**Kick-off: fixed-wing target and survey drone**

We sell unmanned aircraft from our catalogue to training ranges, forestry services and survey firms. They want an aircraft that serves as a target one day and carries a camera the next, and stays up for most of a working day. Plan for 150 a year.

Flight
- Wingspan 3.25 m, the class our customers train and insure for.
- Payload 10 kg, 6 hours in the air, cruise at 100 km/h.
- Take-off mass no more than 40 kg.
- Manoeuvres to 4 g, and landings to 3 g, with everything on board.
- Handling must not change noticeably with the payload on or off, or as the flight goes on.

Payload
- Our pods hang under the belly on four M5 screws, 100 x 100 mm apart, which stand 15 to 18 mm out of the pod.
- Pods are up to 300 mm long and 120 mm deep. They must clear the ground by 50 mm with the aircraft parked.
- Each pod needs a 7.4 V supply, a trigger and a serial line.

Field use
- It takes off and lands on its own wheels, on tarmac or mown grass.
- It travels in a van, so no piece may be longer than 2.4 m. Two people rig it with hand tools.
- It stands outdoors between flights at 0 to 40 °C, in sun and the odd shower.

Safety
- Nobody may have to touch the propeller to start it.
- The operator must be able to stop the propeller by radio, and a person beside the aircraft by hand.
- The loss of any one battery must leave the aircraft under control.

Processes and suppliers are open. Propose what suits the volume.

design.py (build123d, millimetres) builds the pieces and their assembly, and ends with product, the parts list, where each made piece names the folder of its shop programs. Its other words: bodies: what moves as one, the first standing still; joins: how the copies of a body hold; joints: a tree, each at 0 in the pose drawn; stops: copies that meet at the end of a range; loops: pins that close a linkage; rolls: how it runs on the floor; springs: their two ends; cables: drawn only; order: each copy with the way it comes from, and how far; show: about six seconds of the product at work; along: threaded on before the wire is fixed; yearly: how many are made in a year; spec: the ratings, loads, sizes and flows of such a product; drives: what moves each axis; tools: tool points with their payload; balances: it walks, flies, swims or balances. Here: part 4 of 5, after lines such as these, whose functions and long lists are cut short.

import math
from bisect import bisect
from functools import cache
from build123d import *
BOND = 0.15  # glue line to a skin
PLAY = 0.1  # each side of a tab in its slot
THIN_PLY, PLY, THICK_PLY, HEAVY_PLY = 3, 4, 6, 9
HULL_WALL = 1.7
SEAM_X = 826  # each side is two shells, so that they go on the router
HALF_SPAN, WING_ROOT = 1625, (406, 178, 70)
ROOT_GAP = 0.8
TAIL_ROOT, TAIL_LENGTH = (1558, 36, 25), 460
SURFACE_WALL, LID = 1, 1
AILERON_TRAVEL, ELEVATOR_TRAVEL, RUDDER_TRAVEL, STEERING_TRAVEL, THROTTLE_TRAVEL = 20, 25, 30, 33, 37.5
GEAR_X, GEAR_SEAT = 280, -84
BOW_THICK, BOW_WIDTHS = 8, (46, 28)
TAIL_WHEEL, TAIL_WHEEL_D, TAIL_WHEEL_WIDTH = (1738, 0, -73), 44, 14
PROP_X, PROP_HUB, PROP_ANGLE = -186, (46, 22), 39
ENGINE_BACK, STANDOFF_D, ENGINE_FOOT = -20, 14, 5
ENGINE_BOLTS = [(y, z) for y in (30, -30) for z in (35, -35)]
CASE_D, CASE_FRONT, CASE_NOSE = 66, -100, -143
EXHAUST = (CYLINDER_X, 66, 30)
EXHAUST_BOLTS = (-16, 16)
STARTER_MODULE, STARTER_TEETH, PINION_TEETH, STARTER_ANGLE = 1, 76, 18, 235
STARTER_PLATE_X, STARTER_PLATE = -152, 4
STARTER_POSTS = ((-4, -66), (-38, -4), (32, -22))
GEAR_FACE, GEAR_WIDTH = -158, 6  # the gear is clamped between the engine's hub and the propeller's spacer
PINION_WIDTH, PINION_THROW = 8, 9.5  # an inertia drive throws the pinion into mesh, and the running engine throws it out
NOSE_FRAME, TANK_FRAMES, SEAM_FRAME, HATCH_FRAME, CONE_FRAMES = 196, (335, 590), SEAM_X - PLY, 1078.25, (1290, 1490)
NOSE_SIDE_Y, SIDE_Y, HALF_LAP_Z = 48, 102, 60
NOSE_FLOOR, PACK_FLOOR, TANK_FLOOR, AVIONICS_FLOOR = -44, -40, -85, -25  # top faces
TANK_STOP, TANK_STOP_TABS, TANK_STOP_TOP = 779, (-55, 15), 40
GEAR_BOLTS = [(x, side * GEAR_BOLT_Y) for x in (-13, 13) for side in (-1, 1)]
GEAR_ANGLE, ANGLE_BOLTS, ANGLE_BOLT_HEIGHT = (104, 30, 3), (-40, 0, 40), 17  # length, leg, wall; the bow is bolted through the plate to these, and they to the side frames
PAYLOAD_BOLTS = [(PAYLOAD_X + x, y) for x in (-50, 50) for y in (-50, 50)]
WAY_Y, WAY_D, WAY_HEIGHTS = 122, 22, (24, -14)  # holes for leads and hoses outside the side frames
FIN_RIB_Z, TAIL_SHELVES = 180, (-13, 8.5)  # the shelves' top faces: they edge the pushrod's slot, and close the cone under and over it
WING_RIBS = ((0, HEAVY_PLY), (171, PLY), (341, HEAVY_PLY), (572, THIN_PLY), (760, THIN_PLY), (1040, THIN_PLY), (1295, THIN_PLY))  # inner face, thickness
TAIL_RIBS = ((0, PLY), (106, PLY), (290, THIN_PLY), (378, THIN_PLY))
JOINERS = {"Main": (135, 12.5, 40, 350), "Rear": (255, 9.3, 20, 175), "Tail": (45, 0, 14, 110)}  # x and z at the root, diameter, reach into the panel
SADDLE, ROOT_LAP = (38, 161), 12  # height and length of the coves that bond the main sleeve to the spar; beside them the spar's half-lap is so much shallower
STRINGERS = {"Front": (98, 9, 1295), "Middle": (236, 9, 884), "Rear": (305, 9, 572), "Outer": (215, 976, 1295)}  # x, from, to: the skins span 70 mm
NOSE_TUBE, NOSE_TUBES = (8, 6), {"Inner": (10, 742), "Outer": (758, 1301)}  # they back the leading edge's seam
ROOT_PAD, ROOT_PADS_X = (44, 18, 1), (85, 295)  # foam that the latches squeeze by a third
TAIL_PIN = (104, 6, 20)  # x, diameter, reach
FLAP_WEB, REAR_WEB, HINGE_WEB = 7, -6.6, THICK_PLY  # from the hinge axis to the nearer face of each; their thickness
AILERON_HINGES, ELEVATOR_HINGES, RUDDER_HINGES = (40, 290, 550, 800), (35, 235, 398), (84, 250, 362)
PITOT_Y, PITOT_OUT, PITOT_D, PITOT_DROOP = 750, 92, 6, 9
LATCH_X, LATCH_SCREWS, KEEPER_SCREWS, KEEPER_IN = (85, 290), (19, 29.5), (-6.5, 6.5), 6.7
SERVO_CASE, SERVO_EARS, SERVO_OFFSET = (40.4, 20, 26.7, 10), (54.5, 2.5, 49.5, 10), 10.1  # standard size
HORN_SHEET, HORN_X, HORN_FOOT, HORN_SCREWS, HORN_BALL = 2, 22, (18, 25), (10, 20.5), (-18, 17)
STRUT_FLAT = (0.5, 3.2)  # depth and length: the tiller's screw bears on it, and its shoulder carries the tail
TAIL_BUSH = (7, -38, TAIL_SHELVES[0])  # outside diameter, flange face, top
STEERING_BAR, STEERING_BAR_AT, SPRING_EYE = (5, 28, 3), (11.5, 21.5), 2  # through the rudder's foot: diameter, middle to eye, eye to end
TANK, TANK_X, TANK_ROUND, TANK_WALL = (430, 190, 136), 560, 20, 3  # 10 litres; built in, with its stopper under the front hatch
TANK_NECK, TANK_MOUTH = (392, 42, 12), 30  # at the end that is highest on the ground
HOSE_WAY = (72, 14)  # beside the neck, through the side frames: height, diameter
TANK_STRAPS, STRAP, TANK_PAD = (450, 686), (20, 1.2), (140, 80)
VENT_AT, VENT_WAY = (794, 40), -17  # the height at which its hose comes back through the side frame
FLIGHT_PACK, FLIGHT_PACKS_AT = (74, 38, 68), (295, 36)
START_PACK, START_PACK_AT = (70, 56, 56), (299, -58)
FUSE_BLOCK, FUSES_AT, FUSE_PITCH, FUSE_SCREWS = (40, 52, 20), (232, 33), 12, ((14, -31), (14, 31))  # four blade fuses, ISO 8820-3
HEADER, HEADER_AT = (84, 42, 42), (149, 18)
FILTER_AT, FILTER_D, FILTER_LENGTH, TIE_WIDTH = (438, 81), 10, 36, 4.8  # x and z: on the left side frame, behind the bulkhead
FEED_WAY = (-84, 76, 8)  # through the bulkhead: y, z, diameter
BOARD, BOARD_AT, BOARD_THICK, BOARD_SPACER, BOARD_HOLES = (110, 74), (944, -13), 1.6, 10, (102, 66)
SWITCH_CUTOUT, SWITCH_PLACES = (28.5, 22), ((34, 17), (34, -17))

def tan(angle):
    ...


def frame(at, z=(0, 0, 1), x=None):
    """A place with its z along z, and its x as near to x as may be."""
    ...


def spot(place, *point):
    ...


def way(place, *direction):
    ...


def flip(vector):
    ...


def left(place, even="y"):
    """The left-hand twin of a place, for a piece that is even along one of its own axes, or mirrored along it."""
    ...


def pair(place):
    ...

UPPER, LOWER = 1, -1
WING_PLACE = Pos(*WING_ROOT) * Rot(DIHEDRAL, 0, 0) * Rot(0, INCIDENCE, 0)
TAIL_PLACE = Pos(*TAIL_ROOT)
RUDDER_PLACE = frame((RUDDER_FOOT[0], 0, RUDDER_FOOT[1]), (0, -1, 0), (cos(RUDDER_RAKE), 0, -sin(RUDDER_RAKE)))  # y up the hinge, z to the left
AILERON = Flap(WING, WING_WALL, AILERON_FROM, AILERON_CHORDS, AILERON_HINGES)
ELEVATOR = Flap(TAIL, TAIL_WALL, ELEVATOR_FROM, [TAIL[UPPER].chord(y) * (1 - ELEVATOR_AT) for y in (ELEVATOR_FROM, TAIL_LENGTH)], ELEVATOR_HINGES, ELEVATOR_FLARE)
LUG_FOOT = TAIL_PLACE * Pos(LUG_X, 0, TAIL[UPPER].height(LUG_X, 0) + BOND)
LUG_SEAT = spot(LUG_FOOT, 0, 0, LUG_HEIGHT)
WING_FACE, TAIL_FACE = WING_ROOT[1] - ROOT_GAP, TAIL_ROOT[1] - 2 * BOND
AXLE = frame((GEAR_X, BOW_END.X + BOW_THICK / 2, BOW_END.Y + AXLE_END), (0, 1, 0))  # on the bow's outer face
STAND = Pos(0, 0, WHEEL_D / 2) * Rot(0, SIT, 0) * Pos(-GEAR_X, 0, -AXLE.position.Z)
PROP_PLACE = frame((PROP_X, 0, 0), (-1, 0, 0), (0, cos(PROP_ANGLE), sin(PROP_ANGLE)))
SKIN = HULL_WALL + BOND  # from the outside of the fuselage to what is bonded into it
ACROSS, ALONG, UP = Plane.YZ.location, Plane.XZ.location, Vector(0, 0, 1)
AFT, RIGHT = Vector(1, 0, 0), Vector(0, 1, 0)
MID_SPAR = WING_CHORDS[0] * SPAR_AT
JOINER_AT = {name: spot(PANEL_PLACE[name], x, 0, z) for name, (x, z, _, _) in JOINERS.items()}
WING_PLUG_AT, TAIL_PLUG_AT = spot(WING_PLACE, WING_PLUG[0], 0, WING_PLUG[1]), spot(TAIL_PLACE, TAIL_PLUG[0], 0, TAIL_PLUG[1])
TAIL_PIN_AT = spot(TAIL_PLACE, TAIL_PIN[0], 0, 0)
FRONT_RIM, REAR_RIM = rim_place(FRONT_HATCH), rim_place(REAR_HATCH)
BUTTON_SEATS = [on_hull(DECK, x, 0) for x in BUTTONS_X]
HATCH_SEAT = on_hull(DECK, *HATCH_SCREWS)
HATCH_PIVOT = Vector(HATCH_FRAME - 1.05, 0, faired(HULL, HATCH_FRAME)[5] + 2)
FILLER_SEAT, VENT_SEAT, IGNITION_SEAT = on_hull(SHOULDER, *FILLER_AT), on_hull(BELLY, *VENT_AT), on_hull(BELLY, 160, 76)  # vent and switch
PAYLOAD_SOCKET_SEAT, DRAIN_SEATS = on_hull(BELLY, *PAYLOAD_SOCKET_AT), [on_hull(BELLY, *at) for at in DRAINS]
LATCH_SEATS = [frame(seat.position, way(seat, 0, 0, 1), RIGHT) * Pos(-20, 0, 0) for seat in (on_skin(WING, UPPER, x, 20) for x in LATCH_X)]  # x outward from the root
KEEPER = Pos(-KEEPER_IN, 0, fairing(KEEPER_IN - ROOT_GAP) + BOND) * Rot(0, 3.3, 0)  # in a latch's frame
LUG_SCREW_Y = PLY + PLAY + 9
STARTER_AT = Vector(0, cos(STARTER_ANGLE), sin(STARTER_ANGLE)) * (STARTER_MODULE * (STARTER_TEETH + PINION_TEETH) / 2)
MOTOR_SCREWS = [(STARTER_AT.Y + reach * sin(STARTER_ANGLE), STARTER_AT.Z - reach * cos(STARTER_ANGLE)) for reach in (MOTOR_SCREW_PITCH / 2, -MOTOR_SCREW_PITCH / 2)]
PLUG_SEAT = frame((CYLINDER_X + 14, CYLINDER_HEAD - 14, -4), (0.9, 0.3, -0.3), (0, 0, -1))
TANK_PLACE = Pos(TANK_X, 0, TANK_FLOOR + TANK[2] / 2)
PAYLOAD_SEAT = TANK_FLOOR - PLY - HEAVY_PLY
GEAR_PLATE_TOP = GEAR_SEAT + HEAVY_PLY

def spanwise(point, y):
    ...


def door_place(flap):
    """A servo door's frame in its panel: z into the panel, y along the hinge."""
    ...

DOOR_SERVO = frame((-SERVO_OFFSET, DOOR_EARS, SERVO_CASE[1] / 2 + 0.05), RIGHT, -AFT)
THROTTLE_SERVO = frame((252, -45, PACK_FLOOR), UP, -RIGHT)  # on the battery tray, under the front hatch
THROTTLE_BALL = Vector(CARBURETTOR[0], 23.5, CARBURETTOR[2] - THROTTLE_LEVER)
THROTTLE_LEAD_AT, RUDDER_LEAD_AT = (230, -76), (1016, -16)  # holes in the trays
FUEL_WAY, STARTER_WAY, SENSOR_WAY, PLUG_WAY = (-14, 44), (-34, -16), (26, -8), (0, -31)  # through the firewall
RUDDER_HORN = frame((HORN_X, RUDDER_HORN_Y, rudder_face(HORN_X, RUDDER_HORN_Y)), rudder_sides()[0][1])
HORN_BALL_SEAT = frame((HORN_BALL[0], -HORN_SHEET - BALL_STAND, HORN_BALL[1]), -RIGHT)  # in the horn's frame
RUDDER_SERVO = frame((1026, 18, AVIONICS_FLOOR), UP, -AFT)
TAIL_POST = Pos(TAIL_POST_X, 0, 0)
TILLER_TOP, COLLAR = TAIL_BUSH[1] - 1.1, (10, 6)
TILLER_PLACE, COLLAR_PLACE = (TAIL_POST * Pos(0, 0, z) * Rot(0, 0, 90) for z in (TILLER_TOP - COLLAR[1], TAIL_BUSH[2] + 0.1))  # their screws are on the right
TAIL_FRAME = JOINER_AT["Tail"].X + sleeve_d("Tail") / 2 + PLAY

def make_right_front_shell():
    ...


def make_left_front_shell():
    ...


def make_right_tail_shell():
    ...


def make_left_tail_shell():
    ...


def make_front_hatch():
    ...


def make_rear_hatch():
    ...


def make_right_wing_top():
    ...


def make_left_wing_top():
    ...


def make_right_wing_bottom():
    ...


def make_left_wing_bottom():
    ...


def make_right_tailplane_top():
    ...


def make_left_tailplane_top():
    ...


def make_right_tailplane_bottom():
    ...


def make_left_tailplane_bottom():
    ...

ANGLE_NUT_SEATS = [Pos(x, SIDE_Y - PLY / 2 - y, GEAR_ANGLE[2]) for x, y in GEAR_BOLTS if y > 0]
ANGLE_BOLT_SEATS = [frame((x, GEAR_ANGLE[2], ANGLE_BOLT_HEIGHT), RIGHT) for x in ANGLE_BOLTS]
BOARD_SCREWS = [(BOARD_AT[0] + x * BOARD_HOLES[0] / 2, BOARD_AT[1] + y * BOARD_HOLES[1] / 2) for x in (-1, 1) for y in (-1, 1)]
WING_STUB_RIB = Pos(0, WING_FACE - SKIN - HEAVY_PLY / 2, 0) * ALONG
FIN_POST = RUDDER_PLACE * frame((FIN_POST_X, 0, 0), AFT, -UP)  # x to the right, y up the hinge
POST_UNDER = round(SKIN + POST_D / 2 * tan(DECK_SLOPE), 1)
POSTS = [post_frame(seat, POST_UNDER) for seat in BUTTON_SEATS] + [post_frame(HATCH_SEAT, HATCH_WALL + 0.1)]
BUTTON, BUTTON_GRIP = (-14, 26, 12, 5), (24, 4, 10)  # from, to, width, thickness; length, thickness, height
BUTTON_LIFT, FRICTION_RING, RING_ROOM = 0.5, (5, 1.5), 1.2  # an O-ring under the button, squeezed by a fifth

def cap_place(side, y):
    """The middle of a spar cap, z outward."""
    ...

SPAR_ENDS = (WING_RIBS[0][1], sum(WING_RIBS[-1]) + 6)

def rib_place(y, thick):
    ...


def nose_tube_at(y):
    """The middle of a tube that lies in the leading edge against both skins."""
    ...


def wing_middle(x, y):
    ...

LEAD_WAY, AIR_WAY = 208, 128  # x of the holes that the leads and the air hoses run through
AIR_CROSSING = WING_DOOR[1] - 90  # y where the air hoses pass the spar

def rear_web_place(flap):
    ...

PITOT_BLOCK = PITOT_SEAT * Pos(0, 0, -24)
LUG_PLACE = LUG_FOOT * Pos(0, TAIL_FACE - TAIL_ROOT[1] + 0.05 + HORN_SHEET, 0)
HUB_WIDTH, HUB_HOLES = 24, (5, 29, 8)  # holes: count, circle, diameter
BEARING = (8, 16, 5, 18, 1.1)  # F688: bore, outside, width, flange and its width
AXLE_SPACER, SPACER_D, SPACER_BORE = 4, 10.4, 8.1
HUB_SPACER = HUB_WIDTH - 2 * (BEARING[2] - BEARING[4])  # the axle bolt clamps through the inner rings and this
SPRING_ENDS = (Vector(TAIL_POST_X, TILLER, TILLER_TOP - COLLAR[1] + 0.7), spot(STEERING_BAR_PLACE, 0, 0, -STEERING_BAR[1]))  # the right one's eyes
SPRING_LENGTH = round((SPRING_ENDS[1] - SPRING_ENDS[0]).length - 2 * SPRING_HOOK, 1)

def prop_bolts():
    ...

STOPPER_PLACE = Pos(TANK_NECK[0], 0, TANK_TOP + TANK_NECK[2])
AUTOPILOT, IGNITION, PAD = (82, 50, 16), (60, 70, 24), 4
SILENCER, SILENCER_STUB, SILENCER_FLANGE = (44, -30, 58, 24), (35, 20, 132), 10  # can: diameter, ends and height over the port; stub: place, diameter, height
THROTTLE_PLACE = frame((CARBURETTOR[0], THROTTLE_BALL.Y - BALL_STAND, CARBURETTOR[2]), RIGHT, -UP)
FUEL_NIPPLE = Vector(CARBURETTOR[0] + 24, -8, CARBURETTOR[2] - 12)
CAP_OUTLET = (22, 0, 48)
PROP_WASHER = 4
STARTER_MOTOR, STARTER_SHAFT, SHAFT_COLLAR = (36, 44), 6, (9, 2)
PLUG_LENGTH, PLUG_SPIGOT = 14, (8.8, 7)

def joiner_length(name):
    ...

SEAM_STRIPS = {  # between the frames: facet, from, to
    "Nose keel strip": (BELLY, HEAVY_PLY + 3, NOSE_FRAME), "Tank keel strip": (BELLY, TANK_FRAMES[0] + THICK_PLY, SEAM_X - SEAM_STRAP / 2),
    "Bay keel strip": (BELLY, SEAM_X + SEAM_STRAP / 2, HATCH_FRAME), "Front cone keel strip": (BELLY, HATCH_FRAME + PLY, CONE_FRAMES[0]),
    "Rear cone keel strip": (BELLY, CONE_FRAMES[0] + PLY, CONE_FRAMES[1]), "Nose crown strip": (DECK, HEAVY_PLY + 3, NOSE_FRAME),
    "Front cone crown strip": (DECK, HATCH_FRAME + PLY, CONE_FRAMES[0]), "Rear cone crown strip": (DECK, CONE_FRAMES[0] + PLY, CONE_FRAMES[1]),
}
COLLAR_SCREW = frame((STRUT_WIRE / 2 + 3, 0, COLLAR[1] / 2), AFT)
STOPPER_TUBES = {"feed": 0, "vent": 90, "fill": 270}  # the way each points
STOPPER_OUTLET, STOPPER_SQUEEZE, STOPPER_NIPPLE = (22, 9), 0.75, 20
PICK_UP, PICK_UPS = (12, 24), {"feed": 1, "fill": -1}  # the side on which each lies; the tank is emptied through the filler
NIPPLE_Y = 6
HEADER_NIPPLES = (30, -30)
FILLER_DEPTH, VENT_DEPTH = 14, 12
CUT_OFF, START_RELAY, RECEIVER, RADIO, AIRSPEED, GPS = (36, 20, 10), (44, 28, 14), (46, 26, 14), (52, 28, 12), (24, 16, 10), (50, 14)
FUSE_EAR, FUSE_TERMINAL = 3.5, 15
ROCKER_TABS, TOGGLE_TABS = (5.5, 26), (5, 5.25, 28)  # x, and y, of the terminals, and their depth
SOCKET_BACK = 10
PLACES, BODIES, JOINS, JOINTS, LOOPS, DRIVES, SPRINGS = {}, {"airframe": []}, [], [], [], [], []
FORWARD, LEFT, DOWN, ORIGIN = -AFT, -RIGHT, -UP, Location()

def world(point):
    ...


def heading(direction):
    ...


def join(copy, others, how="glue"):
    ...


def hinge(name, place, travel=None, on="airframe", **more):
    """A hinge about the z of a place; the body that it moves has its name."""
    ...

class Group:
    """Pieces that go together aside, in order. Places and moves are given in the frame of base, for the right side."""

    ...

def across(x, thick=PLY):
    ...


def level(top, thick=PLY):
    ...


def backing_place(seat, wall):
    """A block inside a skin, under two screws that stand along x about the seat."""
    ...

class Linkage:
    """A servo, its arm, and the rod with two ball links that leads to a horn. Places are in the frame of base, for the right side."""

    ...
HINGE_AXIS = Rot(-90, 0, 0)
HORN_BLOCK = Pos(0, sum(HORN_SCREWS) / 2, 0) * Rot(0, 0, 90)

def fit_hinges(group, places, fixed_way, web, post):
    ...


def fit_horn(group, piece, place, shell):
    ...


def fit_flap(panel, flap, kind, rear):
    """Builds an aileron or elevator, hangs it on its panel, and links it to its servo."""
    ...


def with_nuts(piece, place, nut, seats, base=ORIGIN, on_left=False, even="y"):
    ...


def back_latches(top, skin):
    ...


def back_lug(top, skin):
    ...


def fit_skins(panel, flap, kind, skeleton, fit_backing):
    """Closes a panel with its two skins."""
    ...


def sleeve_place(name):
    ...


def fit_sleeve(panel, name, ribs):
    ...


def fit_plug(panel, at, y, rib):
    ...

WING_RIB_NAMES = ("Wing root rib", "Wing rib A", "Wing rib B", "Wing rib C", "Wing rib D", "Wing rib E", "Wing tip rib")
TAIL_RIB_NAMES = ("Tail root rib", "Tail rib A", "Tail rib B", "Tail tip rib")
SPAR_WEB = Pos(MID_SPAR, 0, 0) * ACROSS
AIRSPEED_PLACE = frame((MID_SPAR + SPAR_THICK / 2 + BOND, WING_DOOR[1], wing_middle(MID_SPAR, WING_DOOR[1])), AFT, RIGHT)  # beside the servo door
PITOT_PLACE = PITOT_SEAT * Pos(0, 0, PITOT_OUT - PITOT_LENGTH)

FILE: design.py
def wing(on_left):
    panel = Group("wing", WING_PLACE, on_left)
    web = panel.fit("Spar web", SPAR_WEB, even="z")
    ribs = [panel.fit(name, rib_place(*rib), UP * 60 if rib[0] else LEFT * 20, to=web, even="z") for name, rib in zip(WING_RIB_NAMES, WING_RIBS)]
    rear = panel.fit("Wing rear web", rear_web_place(AILERON), AFT * 40, to=ribs[4:], even="z")
    caps = {}
    for side in (UPPER, LOWER):
        a, b = (cap_place(side, y) for y in SPAR_ENDS)
        run = (b.position - a.position).normalized()
        place = frame((a.position + b.position) / 2 + run * PLAY, way(a, 0, 0, 1) - run * run.dot(way(a, 0, 0, 1)), run.cross(way(a, 0, 0, 1)))
        caps[side] = panel.fit("Spar cap", place, way(place, 0, 0, 30), to=[web] + ribs[1:])
    axis = sleeve_place("Main")
    starts = (WING_RIBS[0][1] + 0.4, WING_RIBS[2][0] - SADDLE[1] - 0.4)
    saddles = [panel.fit("Sleeve saddle", frame(axis.position, way(axis, 0, 0, 1), AFT) * Pos(0, 0, y), FORWARD * 30, to=web) for y in starts]
    fit_sleeve(panel, "Main", ribs[:3] + saddles)
    fit_sleeve(panel, "Rear", ribs[:2])
    fit_plug(panel, WING_PLUG_AT, WING_ROOT[1] - ROOT_GAP / 2, ribs[0])
    stiffeners = []
    for name, (x, start, end) in STRINGERS.items():
        met = [rib for rib, (y, thick) in zip(ribs, WING_RIBS) if start <= y + thick and y <= end]
        stiffeners.append(panel.fit(f"{name} stringer", Pos(x, 0, 0) * ACROSS, DOWN * 60, to=met, even="z"))
    for name, (start, end) in NOSE_TUBES.items():
        met = [rib for rib, (y, _) in zip(ribs, WING_RIBS) if start < y < end]
        stiffeners.append(panel.fit(f"{name} nose tube", frame(nose_tube_at(start), nose_tube_at(end) - nose_tube_at(start)), FORWARD * 20, to=met))
    if on_left:
        bearer = panel.fit("Pitot block", PITOT_BLOCK, UP * 50, to=ribs[4])
        panel.fit("Airspeed sensor", AIRSPEED_PLACE, AFT * 10, UP * 50, to=web)
    fit_skins(panel, AILERON, "wing", {side: ribs + stiffeners + [rear, caps[side]] for side in caps}, back_latches)
    panel.screw("Root pad", [frame((x, -ROOT_PAD[2] / 2, wing_middle(x, 0)), LEFT) for x in ROOT_PADS_X], to=ribs[0])
    if on_left:
        panel.screw("Pitot tube", [PITOT_PLACE], 60, to=bearer)
    fit_flap(panel, AILERON, "aileron", rear)
    return panel


def tailplane(on_left):
    panel = Group("tailplane", TAIL_PLACE, on_left)
    rear = panel.fit("Tail rear web", rear_web_place(ELEVATOR), even="z")
    ribs = [panel.fit(name, rib_place(*rib), FORWARD * 20, to=rear, even="z") for name, rib in zip(TAIL_RIB_NAMES, TAIL_RIBS)]
    fit_sleeve(panel, "Tail", ribs[:2])
    fit_plug(panel, TAIL_PLUG_AT, TAIL_ROOT[1] - BOND, ribs[0])
    foot = TAIL_PLACE.inverse() * LUG_FOOT * Pos(0, LUG_SCREW_Y, 0)
    fit_skins(panel, ELEVATOR, "tailplane", {side: ribs + [rear] for side in (UPPER, LOWER)}, back_lug)
    fit_flap(panel, ELEVATOR, "elevator", rear)
    panel.fit("Tail lug", TAIL_PLACE.inverse() * LUG_PLACE, UP * 10, even="x")
    panel.screw("Button screw 10", [foot * Pos(0, 0, HORN_SHEET)])
    return panel


THROTTLE = Linkage("throttle", ORIGIN, False, THROTTLE_SERVO, frame(THROTTLE_BALL, RIGHT), 180)
RUDDER = Linkage("rudder", ORIGIN, False, RUDDER_SERVO, RUDDER_PLACE * RUDDER_HORN * HORN_BALL_SEAT)
BOARD_PLACE, FUSE_PLACE = Pos(*BOARD_AT, AVIONICS_FLOOR + BOARD_SPACER), Pos(*FUSES_AT, PACK_FLOOR)
PICK_UP_AT = Vector(TANK_X + TANK[0] / 2 - TANK_ROUND - PICK_UP[1], 24, TANK_FLOOR + TANK_WALL + PICK_UP[0] / 2)
UNDER_SERVO = Pos(-SERVO_OFFSET, 0, -PLY - THICK_PLY / 2)
WASHER_M4, WASHER_M5, WASHER_M6 = 0.8, 1, 1.6
aircraft = Group("aircraft")

def side_frame(on_left):
    """A side frame with its gear angle glued and bolted on."""
    heel, group = Pos(GEAR_X, SIDE_Y - PLY / 2, GEAR_PLATE_TOP) * Rot(0, 0, 180), Group("side", on_left=on_left)
    side = group.fit("Side frame", Pos(0, SIDE_Y, 0) * ALONG, even="z")
    bracket, angle = with_nuts("Gear angle", heel, "Clinch nut M6", [heel * seat for seat in ANGLE_NUT_SEATS], on_left=on_left, even="x")
    join(angle, side)
    group.take(bracket, LEFT * 20)
    within = [heel * seat for seat in ANGLE_BOLT_SEATS]
    outside = [seat * Rot(180, 0, 0) * Pos(0, 0, GEAR_ANGLE[2] + PLY) for seat in within]
    group.screw("Large washer M5", outside)
    group.screw("Angle bolt", [seat * Pos(0, 0, WASHER_M5) for seat in outside])
    group.screw("Lock nut M5", within, 12)
    return group, side, angle


def fit_skeleton():
    """The plywood frame with the tank in it; gives what the front shells and the tail shells are bonded to."""
    groups, sides, angles = (list(column) for column in zip(side_frame(False), side_frame(True)))
    aircraft.take(groups[0])
    floor = aircraft.fit("Tank floor", level(TANK_FLOOR), LEFT * 20, to=sides)
    stop = aircraft.fit("Tank stop", across(TANK_STOP), LEFT * 20, to=sides)
    group, tray = with_nuts("Battery tray", level(PACK_FLOOR), "Flange nut M3", [FUSE_PLACE * frame((x, y, -PLY), DOWN) for x, y in FUSE_SCREWS])
    group.fit("Servo doubler", THROTTLE_SERVO * UNDER_SERVO, DOWN * 20, to=tray)
    join(tray, sides)
    aircraft.take(group, LEFT * 20)
    aircraft.take(groups[1], LEFT * 20)
    aircraft.fit("Gear plate", Pos(GEAR_X, 0, 0) * level(GEAR_PLATE_TOP, HEAVY_PLY), DOWN * 40, to=sides + angles)
    group, plate = with_nuts("Payload plate", level(TANK_FLOOR - PLY, HEAVY_PLY), "Blind nut M5", [Pos(x, y, TANK_FLOOR - PLY) for x, y in PAYLOAD_BOLTS])
    join(plate, floor)
    aircraft.take(group, DOWN * 40)

    frames = [aircraft.fit("Front tank frame", across(TANK_FRAMES[0], THICK_PLY), UP * 210, to=sides + [floor, tray])]
    for end, wall in ((FORWARD, frames[0]), (AFT, stop)):
        aircraft.fit("Tank pad", TANK_PLACE * Pos(end * (TANK[0] + PAD) / 2) * ACROSS, end * -20, to=wall)
    group = Group("tank")
    tank = group.fit("Fuel tank", TANK_PLACE)
    for at in (PICK_UP_AT, flip(PICK_UP_AT)):
        group.fit("Fuel pick-up", frame(at, AFT), UP * 2, Vector(TANK_NECK[0] - PICK_UP[1] / 2 - at.X, -at.Y, 0), UP * 170)
    group.screw("Tank stopper", [STOPPER_PLACE], 40, to=tank, how="press")
    aircraft.take(group, UP * 210)
    for x in TANK_STRAPS:
        aircraft.strap("Tank strap", Pos(x, 0, TANK_FLOOR), [tank, floor])
    frames.append(aircraft.fit("Rear tank frame", across(TANK_FRAMES[1]), UP * 210, to=sides))

    nose = Group("nose")
    cheeks = [nose.fit("Nose side", Pos(0, NOSE_SIDE_Y, 0) * ALONG)]
    floor = nose.fit("Nose floor", level(NOSE_FLOOR), LEFT * 20, to=cheeks)
    cheeks.append(nose.fit("Nose side", Pos(0, -NOSE_SIDE_Y, 0) * ALONG, LEFT * 20, to=floor))
    group, firewall = with_nuts("Firewall", across(0, HEAVY_PLY), "Flange nut M5", [frame((HEAVY_PLY, y, z), AFT) for y, z in ENGINE_BOLTS])
    for piece, (y, z) in (("Grommet", FUEL_WAY), ("Grommet", STARTER_WAY), ("Grommet", SENSOR_WAY), ("Split grommet", PLUG_WAY)):
        group.fit(piece, frame((0, y, z), AFT), FORWARD * 15, to=firewall, how="snap")
    join(firewall, cheeks)
    nose.take(group, FORWARD * 80)
    frames += [firewall, nose.fit("Nose frame", across(NOSE_FRAME), AFT * 20, to=cheeks + sides)]
    aircraft.take(nose, FORWARD * 20)

    ring = aircraft.fit("Front seam frame", across(SEAM_FRAME), AFT * 20, to=sides)
    seam = aircraft.fit("Rear seam frame", across(SEAM_X), AFT * 20, to=sides + [ring])
    band = aircraft.fit("Seam strap", ORIGIN, AFT * 40, to=[ring, seam])
    bay = Group("avionics")
    tray = bay.fit("Avionics tray", level(AVIONICS_FLOOR), to=seam)
    bay.screw("Threaded spacer", [Pos(x, y, AVIONICS_FLOOR) for x, y in BOARD_SCREWS])
    bay.screw("Button screw 8", [frame((x, y, AVIONICS_FLOOR - PLY), DOWN) for x, y in BOARD_SCREWS])
    bay.fit("Servo doubler", RUDDER_SERVO * UNDER_SERVO, DOWN * 20, to=tray)
    RUDDER.fit_servo(bay, UP * 40, screws="Long tapping screw")
    aircraft.take(bay, AFT * 20)
    last = aircraft.fit("Hatch frame", across(HATCH_FRAME), AFT * 20, to=tray)

    rim = aircraft.fit("Front rim", FRONT_RIM * level(0, THIN_PLY), UP * 30, to=sides + frames[:2])
    aircraft.fit("Rear rim", REAR_RIM * level(0, THIN_PLY), UP * 30, to=[seam, last])
    posts = []
    for piece, place in [("Front button post", POSTS[0][0]), ("Rear button post", POSTS[1][0])] + [("Hatch post", place) for place in pair(POSTS[2][0])]:
        group = Group("post")
        posts.append(group.fit(piece, place, to=rim))
        group.screw("Insert", [place], 10, to=posts[-1], how="press")
        aircraft.take(group, UP * 30)
    return [[side, cheek, *frames, band, rim] for side, cheek in zip(sides, cheeks)], [band, last]


IGNITION_PLACE = IGNITION_SEAT * Pos(0, 0, -HULL_WALL - 0.05)


def fit_collar(group, piece, place, *moves, flat=0):
    group.fit(piece, place, *moves, body="tail strut")
    group.screw("Set screw", [place * COLLAR_SCREW * Pos(0, 0, -flat)], 8, body="tail strut")


def tail_gear():
    """The strut in its bush; gives the block and the shelf that carry the bush."""
    group = Group("tail gear")
    group.fit("Tail strut", ORIGIN, body="tail strut")
    fit_collar(group, "Tiller", TILLER_PLACE, UP * 45, flat=STRUT_FLAT[0])
    bush = group.fit("Tail bush", TAIL_POST * Pos(0, 0, TAIL_BUSH[1]), UP * 35)
    bearer = group.fit("Tail block", ORIGIN, UP * 35, to=bush)
    shelf = group.fit("Lower tail shelf", level(TAIL_SHELVES[0], THIN_PLY), UP * 15, to=[bush, bearer])
    fit_collar(group, "Collar", COLLAR_PLACE, UP * 10)
    hinge("tail strut", TAIL_POST, (-STEERING_TRAVEL, STEERING_TRAVEL))
    return group, bearer, shelf


def fit_strips(group, shell, front):
    return [group.fit(name, ORIGIN, LEFT * 30, to=shell) for name, (_, start, _) in SEAM_STRIPS.items() if (start < SEAM_X) == front]


def fit_tail_frames(cone, shell):
    """What is bonded into the right tail shell before the left one closes it; the fin post comes first."""
    post, bulkhead, *others = (cone.fit(piece, place, LEFT * 100, to=shell) for piece, place in (("Fin post", FIN_POST), ("Tail frame", across(TAIL_FRAME)), ("Front cone frame", across(CONE_FRAMES[0])), ("Rear cone frame", across(CONE_FRAMES[1]))))
    others.append(cone.fit("Fin rib", Pos(0, 0, FIN_RIB_Z), LEFT * 100, to=shell))
    others.append(cone.fit("Upper tail shelf", level(TAIL_SHELVES[1], THIN_PLY), LEFT * 100, to=[shell, bulkhead, post]))
    gear, bearer, shelf = tail_gear()
    join(bearer, shell)
    join(shelf, [shell, bulkhead, post])
    cone.take(gear, LEFT * 70)
    return [post, bulkhead, *others, bearer, shelf]


def fit_shells(front, rear):
    """Closes the fuselage; gives the fin post."""
    shells, strips, inner = [], [], []
    for on_left in (False, True):
        group = Group("front shell", on_left=on_left)
        shell = group.fit(f"{group.side} front shell", ORIGIN, to=front[on_left] + shells[:1] + strips)
        rib = group.fit("Wing stub rib", WING_STUB_RIB, LEFT * 200, to=shell, even="z")
        group.screw("Root socket", [spanwise(WING_PLUG_AT, WING_FACE)], to=rib)
        if on_left:
            group.screw("Fuel filler", [left(FILLER_SEAT)], 25, to=shell)
        else:
            group.fit("Ignition switch", IGNITION_PLACE, way(IGNITION_SEAT, 0, 0, -35), LEFT * 100)
            group.screw("Switch nut", [IGNITION_SEAT], 30)
            strips = fit_strips(group, shell, True)
        aircraft.take(group, LEFT * 200 if on_left else RIGHT * 200)
        cone = Group("tail shell", on_left=on_left)
        shells += [shell, cone.fit(f"{cone.side} tail shell", ORIGIN, to=rear + inner + shells[1:])]
        plate, stub = with_nuts("Tail stub rib", Pos(0, TAIL_FACE - SKIN - PLY / 2, 0) * ALONG, "Flange nut M3", [spanwise(LUG_SEAT, TAIL_FACE - SKIN - PLY) * Rot(180, 0, 0)], on_left=on_left, even="z")
        join(stub, shells[-1])
        cone.take(plate, LEFT * 50)
        cone.screw("Root socket", [spanwise(TAIL_PLUG_AT, TAIL_FACE)], to=stub)
        if on_left:
            cone.screw("Payload socket", [PAYLOAD_SOCKET_SEAT])
            cone.screw("Socket nut", [PAYLOAD_SOCKET_SEAT * Rot(180, 0, 0) * Pos(0, 0, HULL_WALL + 0.02)])
        else:
            inner = fit_tail_frames(cone, shells[-1]) + fit_strips(cone, shells[-1], False)
        aircraft.take(cone, LEFT * 200 if on_left else RIGHT * 200)
    aircraft.screw("Payload bush", [frame((x, y, PAYLOAD_SEAT), DOWN) for x, y in PAYLOAD_BOLTS], to="Payload plate-1")
    aircraft.screw("Vent nipple", [VENT_SEAT], to=shells[0])
    for name in JOINERS:
        face, ribs = (TAIL_FACE, ["Tail stub rib-1", "Tail stub rib-2", inner[1]]) if name == "Tail" else (WING_FACE, ["Wing stub rib-1", "Wing stub rib-2", "Side frame-1", "Side frame-2"])
        aircraft.fit(f"{name} centre sleeve", spanwise(JOINER_AT[name], -face), RIGHT * (2 * face + 10), to=ribs)
    aircraft.fit("Tail pin", spanwise(TAIL_PIN_AT, -TAIL_PIN_LENGTH / 2), RIGHT * TAIL_PIN_LENGTH, to=["Tail stub rib-1", "Tail stub rib-2"])
    return inner[0]


TAIL_PIN_LENGTH = 2 * (TAIL_ROOT[1] + TAIL_PIN[2])


def fit_rudder(post):
    aircraft.take(RUDDER.rod("Pushrod tube", RUDDER.tube_length), RUDDER.way * (RUDDER.run.length + 60))
    RUDDER.bolt(aircraft, 0)
    group = Group("rudder", RUDDER_PLACE, body="rudder")
    shell = group.fit("Left rudder shell", ORIGIN)
    web = group.fit("Rudder web", frame((FLAP_WEB + PLY / 2, 0, 0), AFT, DOWN), DOWN * 30, to=shell)
    group.fit("Backing block", backing_place(RUDDER_HORN * HORN_BLOCK, SURFACE_WALL), DOWN * 30, to=shell)
    other = group.fit("Right rudder shell", ORIGIN, DOWN * 30, to=[shell, web])
    group.screw("Steering bar", [Pos(*STEERING_BAR_AT)], 60, to=[shell, other])
    fit_hinges(group, [Pos(0, y, 0) for y in RUDDER_HINGES], ORIGIN, web, post)
    fit_horn(group, "Right horn", RUDDER_HORN, shell)
    aircraft.take(group, way(RUDDER_PLACE, 60, 0, 0))
    RUDDER.bolt(aircraft, 1, nut=True)
    RUDDER.declare(aircraft, RUDDER_PLACE * HINGE_AXIS, RUDDER_TRAVEL)
    for (low, high), outward in ((SPRING_ENDS, RIGHT), (map(flip, SPRING_ENDS), LEFT)):
        spring = aircraft.fit("Steering spring", frame((low + high) / 2, high - low) * Pos(0, 0, -SPRING_LENGTH / 2), outward * 20)
        SPRINGS.append({"copy": spring, "from": ["tail strut", world(low)], "to": ["rudder", world(high)]})


def fit_undercarriage():
    aircraft.fit("Gear bow", Pos(GEAR_X, 0, GEAR_SEAT), DOWN * 60)
    seats = [frame((GEAR_X + x, y, GEAR_SEAT - BOW_THICK), DOWN) for x, y in GEAR_BOLTS]
    aircraft.screw("Washer M6", seats)
    aircraft.screw("Gear bolt", [seat * Pos(0, 0, WASHER_M6) for seat in seats], 35)
    for on_left in (False, True):
        name = "left wheel" if on_left else "right wheel"
        wheel = Group("wheel", AXLE * Pos(0, 0, AXLE_SPACER + BEARING[4]), on_left, name)
        hub = wheel.fit("Wheel hub", ORIGIN)
        join(wheel.fit("Tyre", Pos(0, 0, HUB_WIDTH / 2), UP * 35, to=hub, how="press"), hub)  # stretched on, and bonded against its growth at speed
        for k, place in enumerate((Pos(0, 0, -BEARING[4]), frame((0, 0, HUB_WIDTH + BEARING[4]), DOWN))):
            wheel.put([wheel.lay("Bearing outer ring", place, hub, "press"), wheel.lay("Bearing inner ring", place, body="airframe")], way(place, 0, 0, -10))
            if not k:
                wheel.fit("Hub spacer", Pos(0, 0, (HUB_WIDTH - HUB_SPACER) / 2), UP * 30, body="airframe")
        axle, end = Group("axle", AXLE, on_left), 2 * (AXLE_SPACER + BEARING[4]) + HUB_WIDTH
        axle.fit("Axle bolt", Pos(0, 0, end))
        axle.fit("Axle spacer", Pos(0, 0, end - AXLE_SPACER), DOWN * 60)
        axle.take(wheel, DOWN * 60)
        axle.fit("Axle spacer", ORIGIN, DOWN * 30)
        aircraft.take(axle, (LEFT if on_left else RIGHT) * 30)
        aircraft.screw("Lock nut M8", [axle.at(frame((0, 0, -BOW_THICK), DOWN))])
        hinge(name, frame(axle.at(Pos(0, 0, end / 2)).position, RIGHT))
    axle = frame(TAIL_WHEEL, RIGHT, DOWN)
    fit_collar(aircraft, "Collar", axle * Pos(0, 0, TAIL_WHEEL_WIDTH / 2 + 0.1), LEFT * 35)
    aircraft.fit("Tail wheel", axle, LEFT * 30, body="tail wheel")
    fit_collar(aircraft, "Collar", axle * Pos(0, 0, -TAIL_WHEEL_WIDTH / 2 - 0.1 - COLLAR[1]), LEFT * 10)
    hinge("tail wheel", axle, on="tail strut")


STARTER_PLACE = frame(STARTER_AT + AFT * (STARTER_PLATE_X + STARTER_PLATE), FORWARD, STARTER_AT.cross(AFT))
PINION_PLACE = frame(STARTER_PLACE.position, FORWARD, STARTER_AT) * Rot(0, 0, (180 - (STARTER_ANGLE - PROP_ANGLE) * STARTER_TEETH) / PINION_TEETH)  # its teeth face the gear's gaps
STARTER_TORQUE, STARTER_RPM = (1.25, 2.9), 1580  # at the pinion: the crank gets 5 N m and 11.6 at most, at 375 rpm, and compression asks for 8


def fit_engine():
    seats = [frame((0, y, z), FORWARD) for y, z in ENGINE_BOLTS]
    aircraft.screw("Engine standoff", seats, 60)
    unit = [aircraft.lay("Engine", ORIGIN), aircraft.lay("Crankshaft", PROP_PLACE, body="propeller"), aircraft.lay("Throttle lever", THROTTLE_PLACE, body="throttle")]
    aircraft.put(unit, FORWARD * 60)
    aircraft.screw("Engine bolt", [seat * Pos(0, 0, ENGINE_FOOT - ENGINE_BACK) for seat in seats], 160)
    THROTTLE.fit_link(aircraft, 1)
    THROTTLE.bolt(aircraft, 1)
    THROTTLE.declare(aircraft, THROTTLE_PLACE, THROTTLE_TRAVEL)
    for port, plug in zip(pair(Pos(*EXHAUST)), pair(PLUG_SEAT)):
        aircraft.screw("Silencer", [port])
        aircraft.screw("Silencer bolt", [port * Pos(x, 0, SILENCER_FLANGE) for x in EXHAUST_BOLTS], 60)
        aircraft.screw("Plug cap", [plug], 30, to=unit[0], how="clamp")

    starter = Group("starter")
    starter.fit("Starter plate", Pos(STARTER_PLATE_X, 0, 0) * ACROSS)
    motor = [starter.lay("Starter motor", STARTER_PLACE), starter.lay("Starter shaft", STARTER_PLACE, body="starter motor"), starter.lay("Starter pinion", PINION_PLACE, body="starter pinion")]
    starter.put(motor, AFT * 25)
    starter.screw("Button screw 8", [frame((STARTER_PLATE_X, y, z), FORWARD) for y, z in MOTOR_SCREWS])
    aircraft.screw("Starter post", [frame((CASE_FRONT, y, z), FORWARD) for y, z in STARTER_POSTS])
    aircraft.take(starter, FORWARD * 130)
    seats = [frame((STARTER_PLATE_X, y, z), FORWARD) for y, z in STARTER_POSTS]
    aircraft.screw("Washer M4", seats)
    aircraft.screw("Starter bolt", [seat * Pos(0, 0, WASHER_M4) for seat in seats], 70)

    hub = PROP_PLACE * Pos(0, 0, PROP_X - GEAR_FACE)
    aircraft.screw("Starter gear", [hub], 70, body="propeller")
    aircraft.screw("Propeller spacer", [hub * Pos(0, 0, GEAR_WIDTH)], 60, body="propeller")
    face = PROP_PLACE * Pos(0, 0, PROP_HUB[1] / 2)
    aircraft.screw("Propeller", [PROP_PLACE], 50, body="propeller")
    aircraft.screw("Propeller washer", [face], 30, body="propeller")
    aircraft.screw("Propeller bolt", [face * Pos(x, y, PROP_WASHER) for x, y in prop_bolts()], 60, body="propeller")
    hinge("propeller", PROP_PLACE)
    hinge("starter motor", STARTER_PLACE)
    JOINTS.append({"name": "starter pinion", "type": "slide", "on": "starter motor", "moves": "starter pinion", "at": world(STARTER_PLACE.position), "axis": heading(FORWARD), "range": [0, PINION_THROW], "holds_by": motor[1:]})
    DRIVES.append({"joint": "propeller", "by": unit[:2], "rated": 5.6, "peak": 6, "speed": 8500 * 6})
    DRIVES.append({"joint": "starter motor", "by": motor[:2], "rated": STARTER_TORQUE[0], "peak": STARTER_TORQUE[1], "speed": STARTER_RPM * 6})


IGNITION_AT = Vector(64, 0, NOSE_FLOOR + PAD)
CUT_OFF_AT, START_RELAY_AT = (IGNITION_AT + Vector(x, y, IGNITION[2] + BOND) for x, y in ((19, 0), (-8, 0)))  # both lie across it
AUTOPILOT_AT, GPS_AT, RECEIVER_AT, RADIO_AT = (Vector(x, y, AVIONICS_FLOOR + z) for x, y, z in ((900, 56, PAD), (975, 56, BOND), (900, -68, BOND), (1030, -62, BOND)))
FILTER_SEAT = frame((FILTER_AT[0], PLY / 2 - SIDE_Y, FILTER_AT[1]), RIGHT)
FILTER_PLACE = frame(spot(FILTER_SEAT, 0, 0, FILTER_D / 2), AFT)
PACKS_AT = [Vector(*FLIGHT_PACKS_AT, PACK_FLOOR) + side * FLIGHT_PACK[1] / 2 for side in (RIGHT, LEFT)] + [Vector(*START_PACK_AT, PACK_FLOOR)]


def fit_equipment():
    """What goes in through the hatches."""
    unit = Group("ignition")
    pad = unit.fit("Ignition pad", Pos(IGNITION_AT - UP * PAD / 2), to="Nose floor-1")
    box = unit.fit("Ignition box", Pos(IGNITION_AT), UP * 10, to=pad)
    for piece, at in (("Ignition cut-off", CUT_OFF_AT), ("Start relay", START_RELAY_AT)):
        unit.fit(piece, Pos(at) * Rot(0, 0, 90), UP * 10, to=box)
    aircraft.take(unit, UP * 6, AFT * 225, UP * 180)
    header = aircraft.fit("Header tank", Pos(*HEADER_AT, NOSE_FLOOR), UP * 8, AFT * 140, UP * 190)
    THROTTLE.fit_servo(aircraft, UP * 190, screws="Long tapping screw")
    aircraft.take(THROTTLE.rod("Throttle tube", THROTTLE.tube_length, [0]), THROTTLE.way * (THROTTLE.run.length + 20))
    THROTTLE.bolt(aircraft, 0)
    aircraft.strap("Header tank strap", Pos(*HEADER_AT, NOSE_FLOOR), [header, "Nose floor-1"])
    strainer = aircraft.fit("Fuel filter", FILTER_PLACE, RIGHT * 50, UP * 80)
    aircraft.strap("Cable tie", FILTER_SEAT, [strainer, "Side frame-2"])
    aircraft.fit("Fuse block", FUSE_PLACE, UP * 8, AFT * 50, UP * 190)
    aircraft.screw("Button screw 10", [FUSE_PLACE * Pos(x, y, FUSE_EAR) for x, y in FUSE_SCREWS], 190)
    packs = [aircraft.fit("Flight pack", Pos(at), Vector(0, -10 * (at.Y > 50), 1), UP * 190) for at in PACKS_AT[:2]]
    aircraft.strap("Pack strap", Pos(*FLIGHT_PACKS_AT, PACK_FLOOR), packs + ["Battery tray-1"])
    pack = aircraft.fit("Start pack", Pos(PACKS_AT[2]), Vector(0, 18, 1), UP * 190)
    aircraft.strap("Start pack strap", Pos(PACKS_AT[2]), [pack, "Battery tray-1"])
    unit = Group("autopilot")
    pad = unit.fit("Autopilot pad", Pos(AUTOPILOT_AT - UP * PAD / 2), to="Avionics tray-1")
    unit.fit("Autopilot", Pos(AUTOPILOT_AT), UP * 10, to=pad)
    aircraft.take(unit, UP * 50, Vector(60, -AUTOPILOT_AT.Y, 0), UP * 120)
    for piece, at in (("Satellite receiver", GPS_AT), ("Control receiver", RECEIVER_AT), ("Telemetry radio", RADIO_AT)):
        aircraft.fit(piece, Pos(at), UP * 50, Vector(975 - at.X, -at.Y, 0), UP * 120, to="Avionics tray-1")
    aircraft.screw("Power board", [BOARD_PLACE], 150)
    aircraft.screw("Button screw 6", [Pos(x, y, BOARD_PLACE.position.Z + BOARD_THICK) for x, y in BOARD_SCREWS], 150)
    aircraft.screw("Rocker switch", [REAR_RIM * Pos(x, y, 0) for x, y in SWITCH_PLACES], 40, to="Rear rim-1", how="snap")


def fit_panels():
    for name in JOINERS:
        length = joiner_length(name)
        aircraft.fit(f"{name} joiner", spanwise(JOINER_AT[name], -length / 2), RIGHT * length)
    for on_left, outward in ((False, RIGHT), (True, LEFT)):
        aircraft.take(tailplane(on_left), outward * (JOINERS["Tail"][3] + 10))
        aircraft.screw("Button screw 10", [pair(spanwise(LUG_SEAT, LUG_PLACE.position.Y))[on_left]])
        seats = [pair(WING_PLACE * seat)[on_left] for seat in LATCH_SEATS]
        aircraft.screw("Latch keeper", [seat * KEEPER for seat in seats])
        aircraft.screw("Tapping screw", [seat * KEEPER * Pos(0, y, 1) for seat in seats for y in KEEPER_SCREWS])
        aircraft.take(wing(on_left), outward * (JOINERS["Main"][3] + 10))
        for seat in seats:
            aircraft.fit("Wing latch", seat, way(seat, -2.5, 0, 0.1), way(seat, 0, 0, 20))
            aircraft.screw("Tapping screw", [seat * Pos(x, 0, 1) for x in LATCH_SCREWS])


HATCH_OPEN = 180


def fit_hatches():
    aircraft.screw("Front hatch", [FRONT_RIM], 50)
    aircraft.screw("Button screw 6", pair(HATCH_SEAT))
    lid = Group("rear hatch", body="rear hatch")
    cover = lid.fit("Rear hatch", REAR_RIM)
    lid.put([lid.lay("Hatch hinge leaf", Pos(HATCH_PIVOT), cover), lid.lay("Hatch hinge base", Pos(HATCH_PIVOT), "Hatch frame-1", body="airframe")], AFT * 10)
    aircraft.take(lid, UP * 40)
    hinge("rear hatch", frame(HATCH_PIVOT, RIGHT), (0, HATCH_OPEN), after={"rear button": 180}, holds_by="hand")
    for end, seat in zip(("Front", "Rear"), BUTTON_SEATS):
        name = f"{end.lower()} button"
        aircraft.screw("Button bush", [seat * Pos(0, 0, -POST_UNDER)])
        ring = aircraft.screw("Friction ring", [seat * Pos(0, 0, RING_ROOM / 2)])
        button = aircraft.screw(f"{end} button", [seat * Pos(0, 0, BUTTON_LIFT)], body=name)
        aircraft.screw("Button screw 12", [seat * Pos(0, 0, BUTTON_LIFT + BUTTON[3])])
        hinge(name, seat, holds_by=ring + button)


fit_rudder(fit_shells(*fit_skeleton()))
fit_undercarriage()
fit_equipment()
fit_engine()
fit_panels()
fit_hatches()


# ---------------------------------------------------------------- leads and hoses

# Flight rail, 7.4 V, 3 A in flight and 28 A with all six servos stalled: two 14 Ah packs, each through its own protection, 30 A fuse, rocker switch
#   and ideal diode on the power board, so that either carries it alone and neither feeds the other. Each servo (4.6 A stalled) has a 5 A fuse, a 10 A header
#   and a three-core lead of 0.5 mm2; wing and tail leads part at keyed root plugs of 7 A. The payload's socket has the rail through a 2 A fuse, a trigger and a serial line.
# Avionics rails, 5 V, 1.2 A each: a fused converter on each pack, ahead of its ideal diode, that works down to 4.5 V. The autopilot reads both packs, takes either rail,
#   and feeds the satellite receiver, the control receiver, the telemetry radio and, by a four-core lead, the airspeed sensor. Its outputs return by one ribbon.
# Engine rail, 11.1 V, from the start pack, all of it through the two poles of the ignition switch, which so stops both engine and starter:
#   40 A fuse, switch and optically isolated start relay to the starter motor (15 A cranking, 42 A over compression, 60 A stalled);
#   3 A fuse, switch and optically isolated cut-off to the ignition box, which reads the crank sensor and fires both plugs.
# Red leads are plus, and the black ones beside them the returns.
# Fuel: filler to its own pick-up, to fill and to empty the tank; the other pick-up to filter, header tank and carburettor; the tank's neck to the vent under the belly.
# Plugs at the packs and units, the boots on all tabs, hose clips, and the ties that hold the loom at each frame are left undrawn

CABLES = []
BOARD_PLUGS = {  # x and y on the power board
    "left pack": (-47, -12), "right pack": (-47, 12), "autopilot": (22, 30),
    "start relay": (0, -20), "airspeed": (0, -11), "cut-off": (0, -2), "payload": (0, 7),
    "left aileron": (20, -29), "throttle": (20, -10), "right aileron": (20, 9),
    "left elevator": (39, -29), "rudder": (39, -10), "right elevator": (39, 9),
}


def cable(d, finish, *points, ends=("airframe", "airframe")):
    """A lead along straight runs, with its corners rounded."""
    points = [Vector(point) for point in points]
    runs = [b - a for a, b in zip(points, points[1:])]
    through = [(points[0], runs[0])]
    for k, (before, after) in enumerate(zip(runs, runs[1:])):
        cut = min(5 * d * tan(before.get_angle(after) / 2) + 1, before.length * (0.49 if k else 0.95), after.length * (0.49 if k < len(runs) - 2 else 0.95))
        through += [(points[k + 1] - before.normalized() * cut, before), (points[k + 1] + after.normalized() * cut, after)]
    through.append((points[-1], runs[-1]))
    CABLES.append({"d": d, "finish": finish, "through": [[ends[k > 0], world(point), heading(run)] for k, (point, run) in enumerate(through)]})


def to_board(name, height, aside=0):
    """The last two points of a lead, which comes down on its plug."""
    plug = spot(BOARD_PLACE, *BOARD_PLUGS[name], BOARD_THICK) + RIGHT * aside
    return plug + UP * height, plug


def lane(side, row, dy, dz, x0=NOSE_FRAME - 8, x1=SEAM_X + 14):
    """A run through the frames, outside a side frame."""
    return [(x, side * (WAY_Y + dy), WAY_HEIGHTS[row] + dz) for x in (x0, x1)]


def mirrored(points, side):
    return [Vector(x, side * y, z) for x, y, z in points]


def servo_outlet(servo):
    return spot(servo, -SERVO_OFFSET, 0, -SERVO_CASE[2]), spot(servo, -SERVO_OFFSET, 0, -SERVO_CASE[2] - 18)


def wing_run(dx):
    """Along the wing, from the last rib but one before the servo to the root plug."""
    plug = WING_PLUG_AT + AFT * dx
    ribs = [spot(WING_PLACE, LEAD_WAY + dx, y, wing_middle(LEAD_WAY, y)) for y, _ in WING_RIBS[3:0:-2]]
    return ribs + [Vector(plug.X, WING_ROOT[1] - ROOT_GAP / 2 + PLUG_LENGTH + y, plug.Z) for y in (30, 0)]


def root_run(dx, dy, dz, side):
    """From the wing's socket to the avionics bay."""
    x, z = WING_PLUG_AT.X + dx, WING_PLUG_AT.Z
    return mirrored([(x, WING_FACE - PLUG_LENGTH, z), (x, WAY_Y + dy, z - 4), (x + 60, WAY_Y + dy, WAY_HEIGHTS[0] + dz)], side) + lane(side, 0, dy, dz)[1:]


LEAD, POWER, HOSE, BRAID = "black rubber", "red rubber", "#d9c84a plastic", "#4a4a48 plastic"
FUSES = {"right": 1.5, "left": 0.5, "ignition": -0.5, "starter": -1.5}  # places across the block


def fuse_terminal(name, end):
    """A terminal of the fuse block and a point over it: at the packs' end (1) or at the loads' (-1)."""
    tab = spot(FUSE_PLACE, end * FUSE_TERMINAL, FUSES[name] * FUSE_PITCH, FUSE_BLOCK[2] + 6)
    return tab, tab + UP * (70 if end > 0 else 50)


def pack_terminal(k, y):
    top = PACKS_AT[k] + Vector(-22, y, (START_PACK if k == 2 else FLIGHT_PACK)[2])
    return top, Vector(top.X, top.Y, 56)


for k, (side, hand) in enumerate(((1, "right"), (-1, "left"))):
    switch = [spot(REAR_RIM, SWITCH_PLACES[0][0] + x, side * SWITCH_PLACES[0][1], -ROCKER_TABS[1]) for x in (-ROCKER_TABS[0], ROCKER_TABS[0])]
    plus, minus = lane(side, 0, -4, -4, 296, SEAM_X + 24), lane(side, 0, 3, -5, 306, SEAM_X + 24)
    cable(4, POWER, *pack_terminal(k, -6), *fuse_terminal(hand, 1)[::-1])
    cable(4, POWER, *fuse_terminal(hand, -1), (224, side * 80, 36), *plus, (switch[0].X, side * 60, 44), switch[0] + DOWN * 36, switch[0])
    cable(4, POWER, switch[1], switch[1] + DOWN * 30, *to_board(f"{hand} pack", 30, side * -3.6))
    cable(4, LEAD, *pack_terminal(k, 6), (274, side * 92, 56), *minus, (874, side * 50, 16), *to_board(f"{hand} pack", 24, side * 3.6))

    first = spot(WING_PLACE, LEAD_WAY + 2.5, WING_RIBS[4][0] + 30, wing_middle(LEAD_WAY, WING_RIBS[4][0]))
    cable(3, LEAD, *mirrored([*servo_outlet(WING_PLACE * door_place(AILERON) * DOOR_SERVO), first, *wing_run(2.5)], side))
    cable(3, LEAD, *root_run(2.5, 4, 3, side), (880, side * 95, 30), *to_board(f"{hand} aileron", 44))

    plug = Vector(TAIL_PLUG_AT.X, TAIL_ROOT[1] - BOND + PLUG_LENGTH, TAIL_PLUG_AT.Z)
    cable(3, LEAD, *mirrored([*servo_outlet(TAIL_PLACE * door_place(ELEVATOR) * DOOR_SERVO), plug + RIGHT * 105, plug], side))
    socket = Vector(plug.X, TAIL_FACE - PLUG_LENGTH, plug.Z)
    cable(3, LEAD, *mirrored([socket, socket + LEFT * 16, (socket.X - 8, 4, 50), (socket.X - 50, 4, 50), (CONE_FRAMES[1], 6, 24), (HATCH_FRAME, 12, 34)], side), *to_board(f"{hand} elevator", 40))

    plug = PLUG_SEAT * Pos(*CAP_OUTLET)
    slack = [(-6, 112, -62), (4, 122, -112), (-14, 84, -112)] if side < 0 else [(-26, 96, -62)]
    lead = [plug.position, spot(plug, 10, 0, 0), *slack, (-20, 2.6, -78), (-20, 2.6, PLUG_WAY[1]), (IGNITION_AT.X - IGNITION[0] / 2, 2.6, PLUG_WAY[1])]
    cable(5, BRAID, *mirrored(lead, side))

sensor = WING_PLACE * AIRSPEED_PLACE
lead = [spot(WING_PLACE, LEAD_WAY - 10, y, wing_middle(LEAD_WAY, y)) for y in (AIR_CROSSING + 30, WING_RIBS[3][0])]
cable(3, LEAD, *mirrored([spot(sensor, -6, 0, AIRSPEED[2]), spot(sensor, -12, 0, AIRSPEED[2] + 6), spot(sensor, -40, 0, AIRSPEED[2] + 6), *lead, *wing_run(-2.5)[1:]], -1))
cable(3, LEAD, *root_run(-2.5, -2, 5, -1), (876, -88, 38), *to_board("airspeed", 52))
for dz in (1.6, -1.6):
    nipple, port = spot(PITOT_PLACE, dz, 0, -6), spot(AIRSPEED_PLACE, -AIRSPEED[0] / 2, 0, AIRSPEED[2] / 2) + UP * dz
    bends = [(x, y, wing_middle(x, y) + dz) for x, y in ((AIR_WAY - 44, PITOT_Y - 18), (AIR_WAY, PITOT_Y - 18), (AIR_WAY, AIR_CROSSING), (MID_SPAR + 18, AIR_CROSSING))]
    cable(3, "clear", *mirrored([spot(WING_PLACE, *point) for point in (nipple, nipple + AFT * 10, *bends, port + LEFT * 30, port)], -1))

outlet = spot(THROTTLE_SERVO, SERVO_CASE[0] / 2 - SERVO_OFFSET, 0, 4 - SERVO_CASE[2])

cable(3, LEAD, outlet, outlet + LEFT * 21, (*THROTTLE_LEAD_AT, outlet.Z), (*THROTTLE_LEAD_AT, -8), *lane(-1, 1, -3, 5.5, 276), (880, -92, 14), *to_board("throttle", 36))
cable(3, LEAD, *servo_outlet(RUDDER_SERVO), (*RUDDER_LEAD_AT, -70), (*RUDDER_LEAD_AT, 10), *to_board("rudder", 26))
socket = flip(spot(PAYLOAD_SOCKET_SEAT, 0, 0, -SOCKET_BACK))
cable(4, LEAD, socket, (socket.X, socket.Y, 4), (900, -34, 22), *to_board("payload", 34))
cable(4, LEAD, *to_board("autopilot", 28)[::-1], AUTOPILOT_AT + Vector(0, -15, 40), AUTOPILOT_AT + Vector(0, -15, AUTOPILOT[2] - 3))
for (x, y), end, height in (((28, 15), GPS_AT + UP * GPS[1], 14), ((28, -15), RECEIVER_AT + UP * RECEIVER[2], 60), ((14, -15), RADIO_AT + UP * RADIO[2], 70)):
    socket = AUTOPILOT_AT + Vector(x, y, AUTOPILOT[2] - 3)
    cable(2.5, LEAD, socket, socket + UP * height, end + UP * height, end)


def unit_end(at, size, side, x):
    """A lead's first two points, at the right or left end of a unit that lies across the ignition box."""
    end = at + Vector(x, side * size[0] / 2, size[2] / 2)
    return end, Vector(end.X, side * (72 - x), end.Z)


def toggle_terminal(end, pole, height):
    """A terminal of the ignition switch and a point over it: at the fuses' end (1) or at the loads' (-1)."""
    tab = spot(IGNITION_PLACE, end * TOGGLE_TABS[0], pole * TOGGLE_TABS[1], -TOGGLE_TABS[2])
    return tab, tab + UP * height


cable(3, LEAD, *unit_end(CUT_OFF_AT, CUT_OFF, 1, -4), (130, 104, -18), *lane(1, 1, 1, -3), (884, 86, 8), *to_board("cut-off", 30))
cable(3, LEAD, *unit_end(START_RELAY_AT, START_RELAY, -1, -8), (130, -104, -14), *lane(-1, 1, -2, 0), (872, -92, 8), *to_board("start relay", 30))
cable(5, POWER, *pack_terminal(2, 10), *fuse_terminal("starter", 1)[::-1])
cable(3, POWER, *pack_terminal(2, 20), *fuse_terminal("ignition", 1)[::-1])
cable(5, POWER, *fuse_terminal("starter", -1), (217, 81, 26), *toggle_terminal(1, -1, 76)[::-1])
cable(5, POWER, *toggle_terminal(-1, -1, 42), *unit_end(START_RELAY_AT, START_RELAY, 1, 0)[::-1])
cable(5, LEAD, *pack_terminal(2, -16), (240, -82, 56), (204, -84, 6), (170, -84, -9), *unit_end(START_RELAY_AT, START_RELAY, -1, 4)[::-1])
cable(3, POWER, *fuse_terminal("ignition", -1), (217, 70, 36), *toggle_terminal(1, 1, 88)[::-1])
cable(3, POWER, *toggle_terminal(-1, 1, 40), *unit_end(CUT_OFF_AT, CUT_OFF, 1, 5)[::-1])
cable(3, LEAD, *pack_terminal(2, -6), (230, -68, 24), (170, -68, -11), *unit_end(CUT_OFF_AT, CUT_OFF, -1, 5)[::-1])
for finish, aside in ((POWER, 2), (LEAD, -2)):
    start, end = CUT_OFF_AT + Vector(CUT_OFF[1] / 2, aside - 12, CUT_OFF[2] / 2), IGNITION_AT + Vector(IGNITION[0] / 2, aside - 12, IGNITION[2] / 2)
    cable(2.5, finish, start, start + AFT * 12, end + AFT * 11, end)
    start, hole, motor = START_RELAY_AT + Vector(-START_RELAY[1] / 2, -16, 5), Vector(0, *STARTER_WAY), spot(STARTER_PLACE, 0, 0, -STARTER_MOTOR[1])
    cable(3.8, finish, *(Vector(point) + RIGHT * aside for point in (start, start + FORWARD * 6, hole + AFT * 17, hole + FORWARD * 14, (-36, -48, -22), (-42, -46, -42), motor + AFT * 18, motor)))
hole = Vector(0, *SENSOR_WAY)
cable(3, LEAD, hole + FORWARD * 30, hole + AFT * 18, (22, hole.Y, -26), (IGNITION_AT.X - IGNITION[0] / 2, hole.Y, -26))

tubes = {name: spot(STOPPER_PLACE * Rot(0, 0, angle), STOPPER_OUTLET[0], 0, STOPPER_OUTLET[1]) for name, angle in STOPPER_TUBES.items()}
header = [Vector(HEADER_AT[0] + x, HEADER_AT[1], NOSE_FLOOR + HEADER[2] + 9) for x in HEADER_NIPPLES]
inlet, outlet = (spot(FILTER_PLACE, 0, 0, end * FILTER_LENGTH / 2) for end in (1, -1))
for side in PICK_UPS.values():
    nipple, (pick_up,) = spot(STOPPER_PLACE, 0, side * NIPPLE_Y, -STOPPER_NIPPLE), mirrored([PICK_UP_AT], side)
    cable(5, HOSE, pick_up, pick_up + FORWARD * 160, nipple + DOWN * 70, nipple)
cable(5, HOSE, tubes["feed"], tubes["feed"] + AFT * 72, inlet + AFT * 30, inlet)
cable(5, HOSE, outlet, outlet + FORWARD * 36, (TANK_FRAMES[0] + 22, *FEED_WAY[:2]), (TANK_FRAMES[0] - 30, *FEED_WAY[:2]), (220, -76, 54), (160, -76, 54), (160, -16, 54), header[0] + UP * 36, header[0])
cable(5, HOSE, header[1], (header[1].X, header[1].Y, FUEL_WAY[1]), (70, *FUEL_WAY), (-10, *FUEL_WAY), FUEL_NIPPLE + AFT * 8, FUEL_NIPPLE)


def aft_from_neck(name, side, dy):
    """From the stopper through a side frame, and along outside it to the tank's far end."""
    x = tubes[name].X
    return [tubes[name], (x, side * 126, HOSE_WAY[0]), (x + 36, side * 120, 52), (x + 56, side * 110, 30), (x + 70, side * 110, 4), *lane(side, 1, dy, -3, x + 100, 740)]


cable(5, HOSE, *aft_from_neck("vent", 1, -5), (VENT_AT[0] + 2, 120, VENT_WAY), (VENT_AT[0] + 2, 70, VENT_WAY), spot(VENT_SEAT, 0, 0, -50), spot(VENT_SEAT, 0, 0, -VENT_DEPTH))
cable(5, HOSE, *aft_from_neck("fill", -1, 5), (768, -111, 20), spot(FILLER_SEAT, 0, 0, -23), spot(FILLER_SEAT, 0, 0, -FILLER_DEPTH))


def copies(name, piece):
    return [STAND * place * piece for place in PLACES[name]]


if __name__ == "__main__":
    assembly = Compound(children=[
        *copies("Right front shell", make_right_front_shell()),  # Right front shell
        *copies("Left front shell", make_left_front_shell()),  # Left front shell
        *copies("Right tail shell", make_right_tail_shell()),  # Right tail shell
        *copies("Left tail shell", make_left_tail_shell()),  # Left tail shell
        *copies("Front hatch", make_front_hatch()),  # Front hatch
        *copies("Rear hatch", make_rear_hatch()),  # Rear hatch
        *copies("Right wing top", make_right_wing_top()),  # Right wing top
        *copies("Left wing top", make_left_wing_top()),  # Left wing top
        *copies("Right wing bottom", make_right_wing_bottom()),  # Right wing bottom
        *copies("Left wing bottom", make_left_wing_bottom()),  # Left wing bottom
        *copies("Right tailplane top", make_right_tailplane_top()),  # Right tailplane top
        *copies("Left tailplane top", make_left_tailplane_top()),  # Left tailplane top
        *copies("Right tailplane bottom", make_right_tailplane_bottom()),  # Right tailplane bottom
        *copies("Left tailplane bottom", make_left_tailplane_bottom()),  # Left tailplane bottom
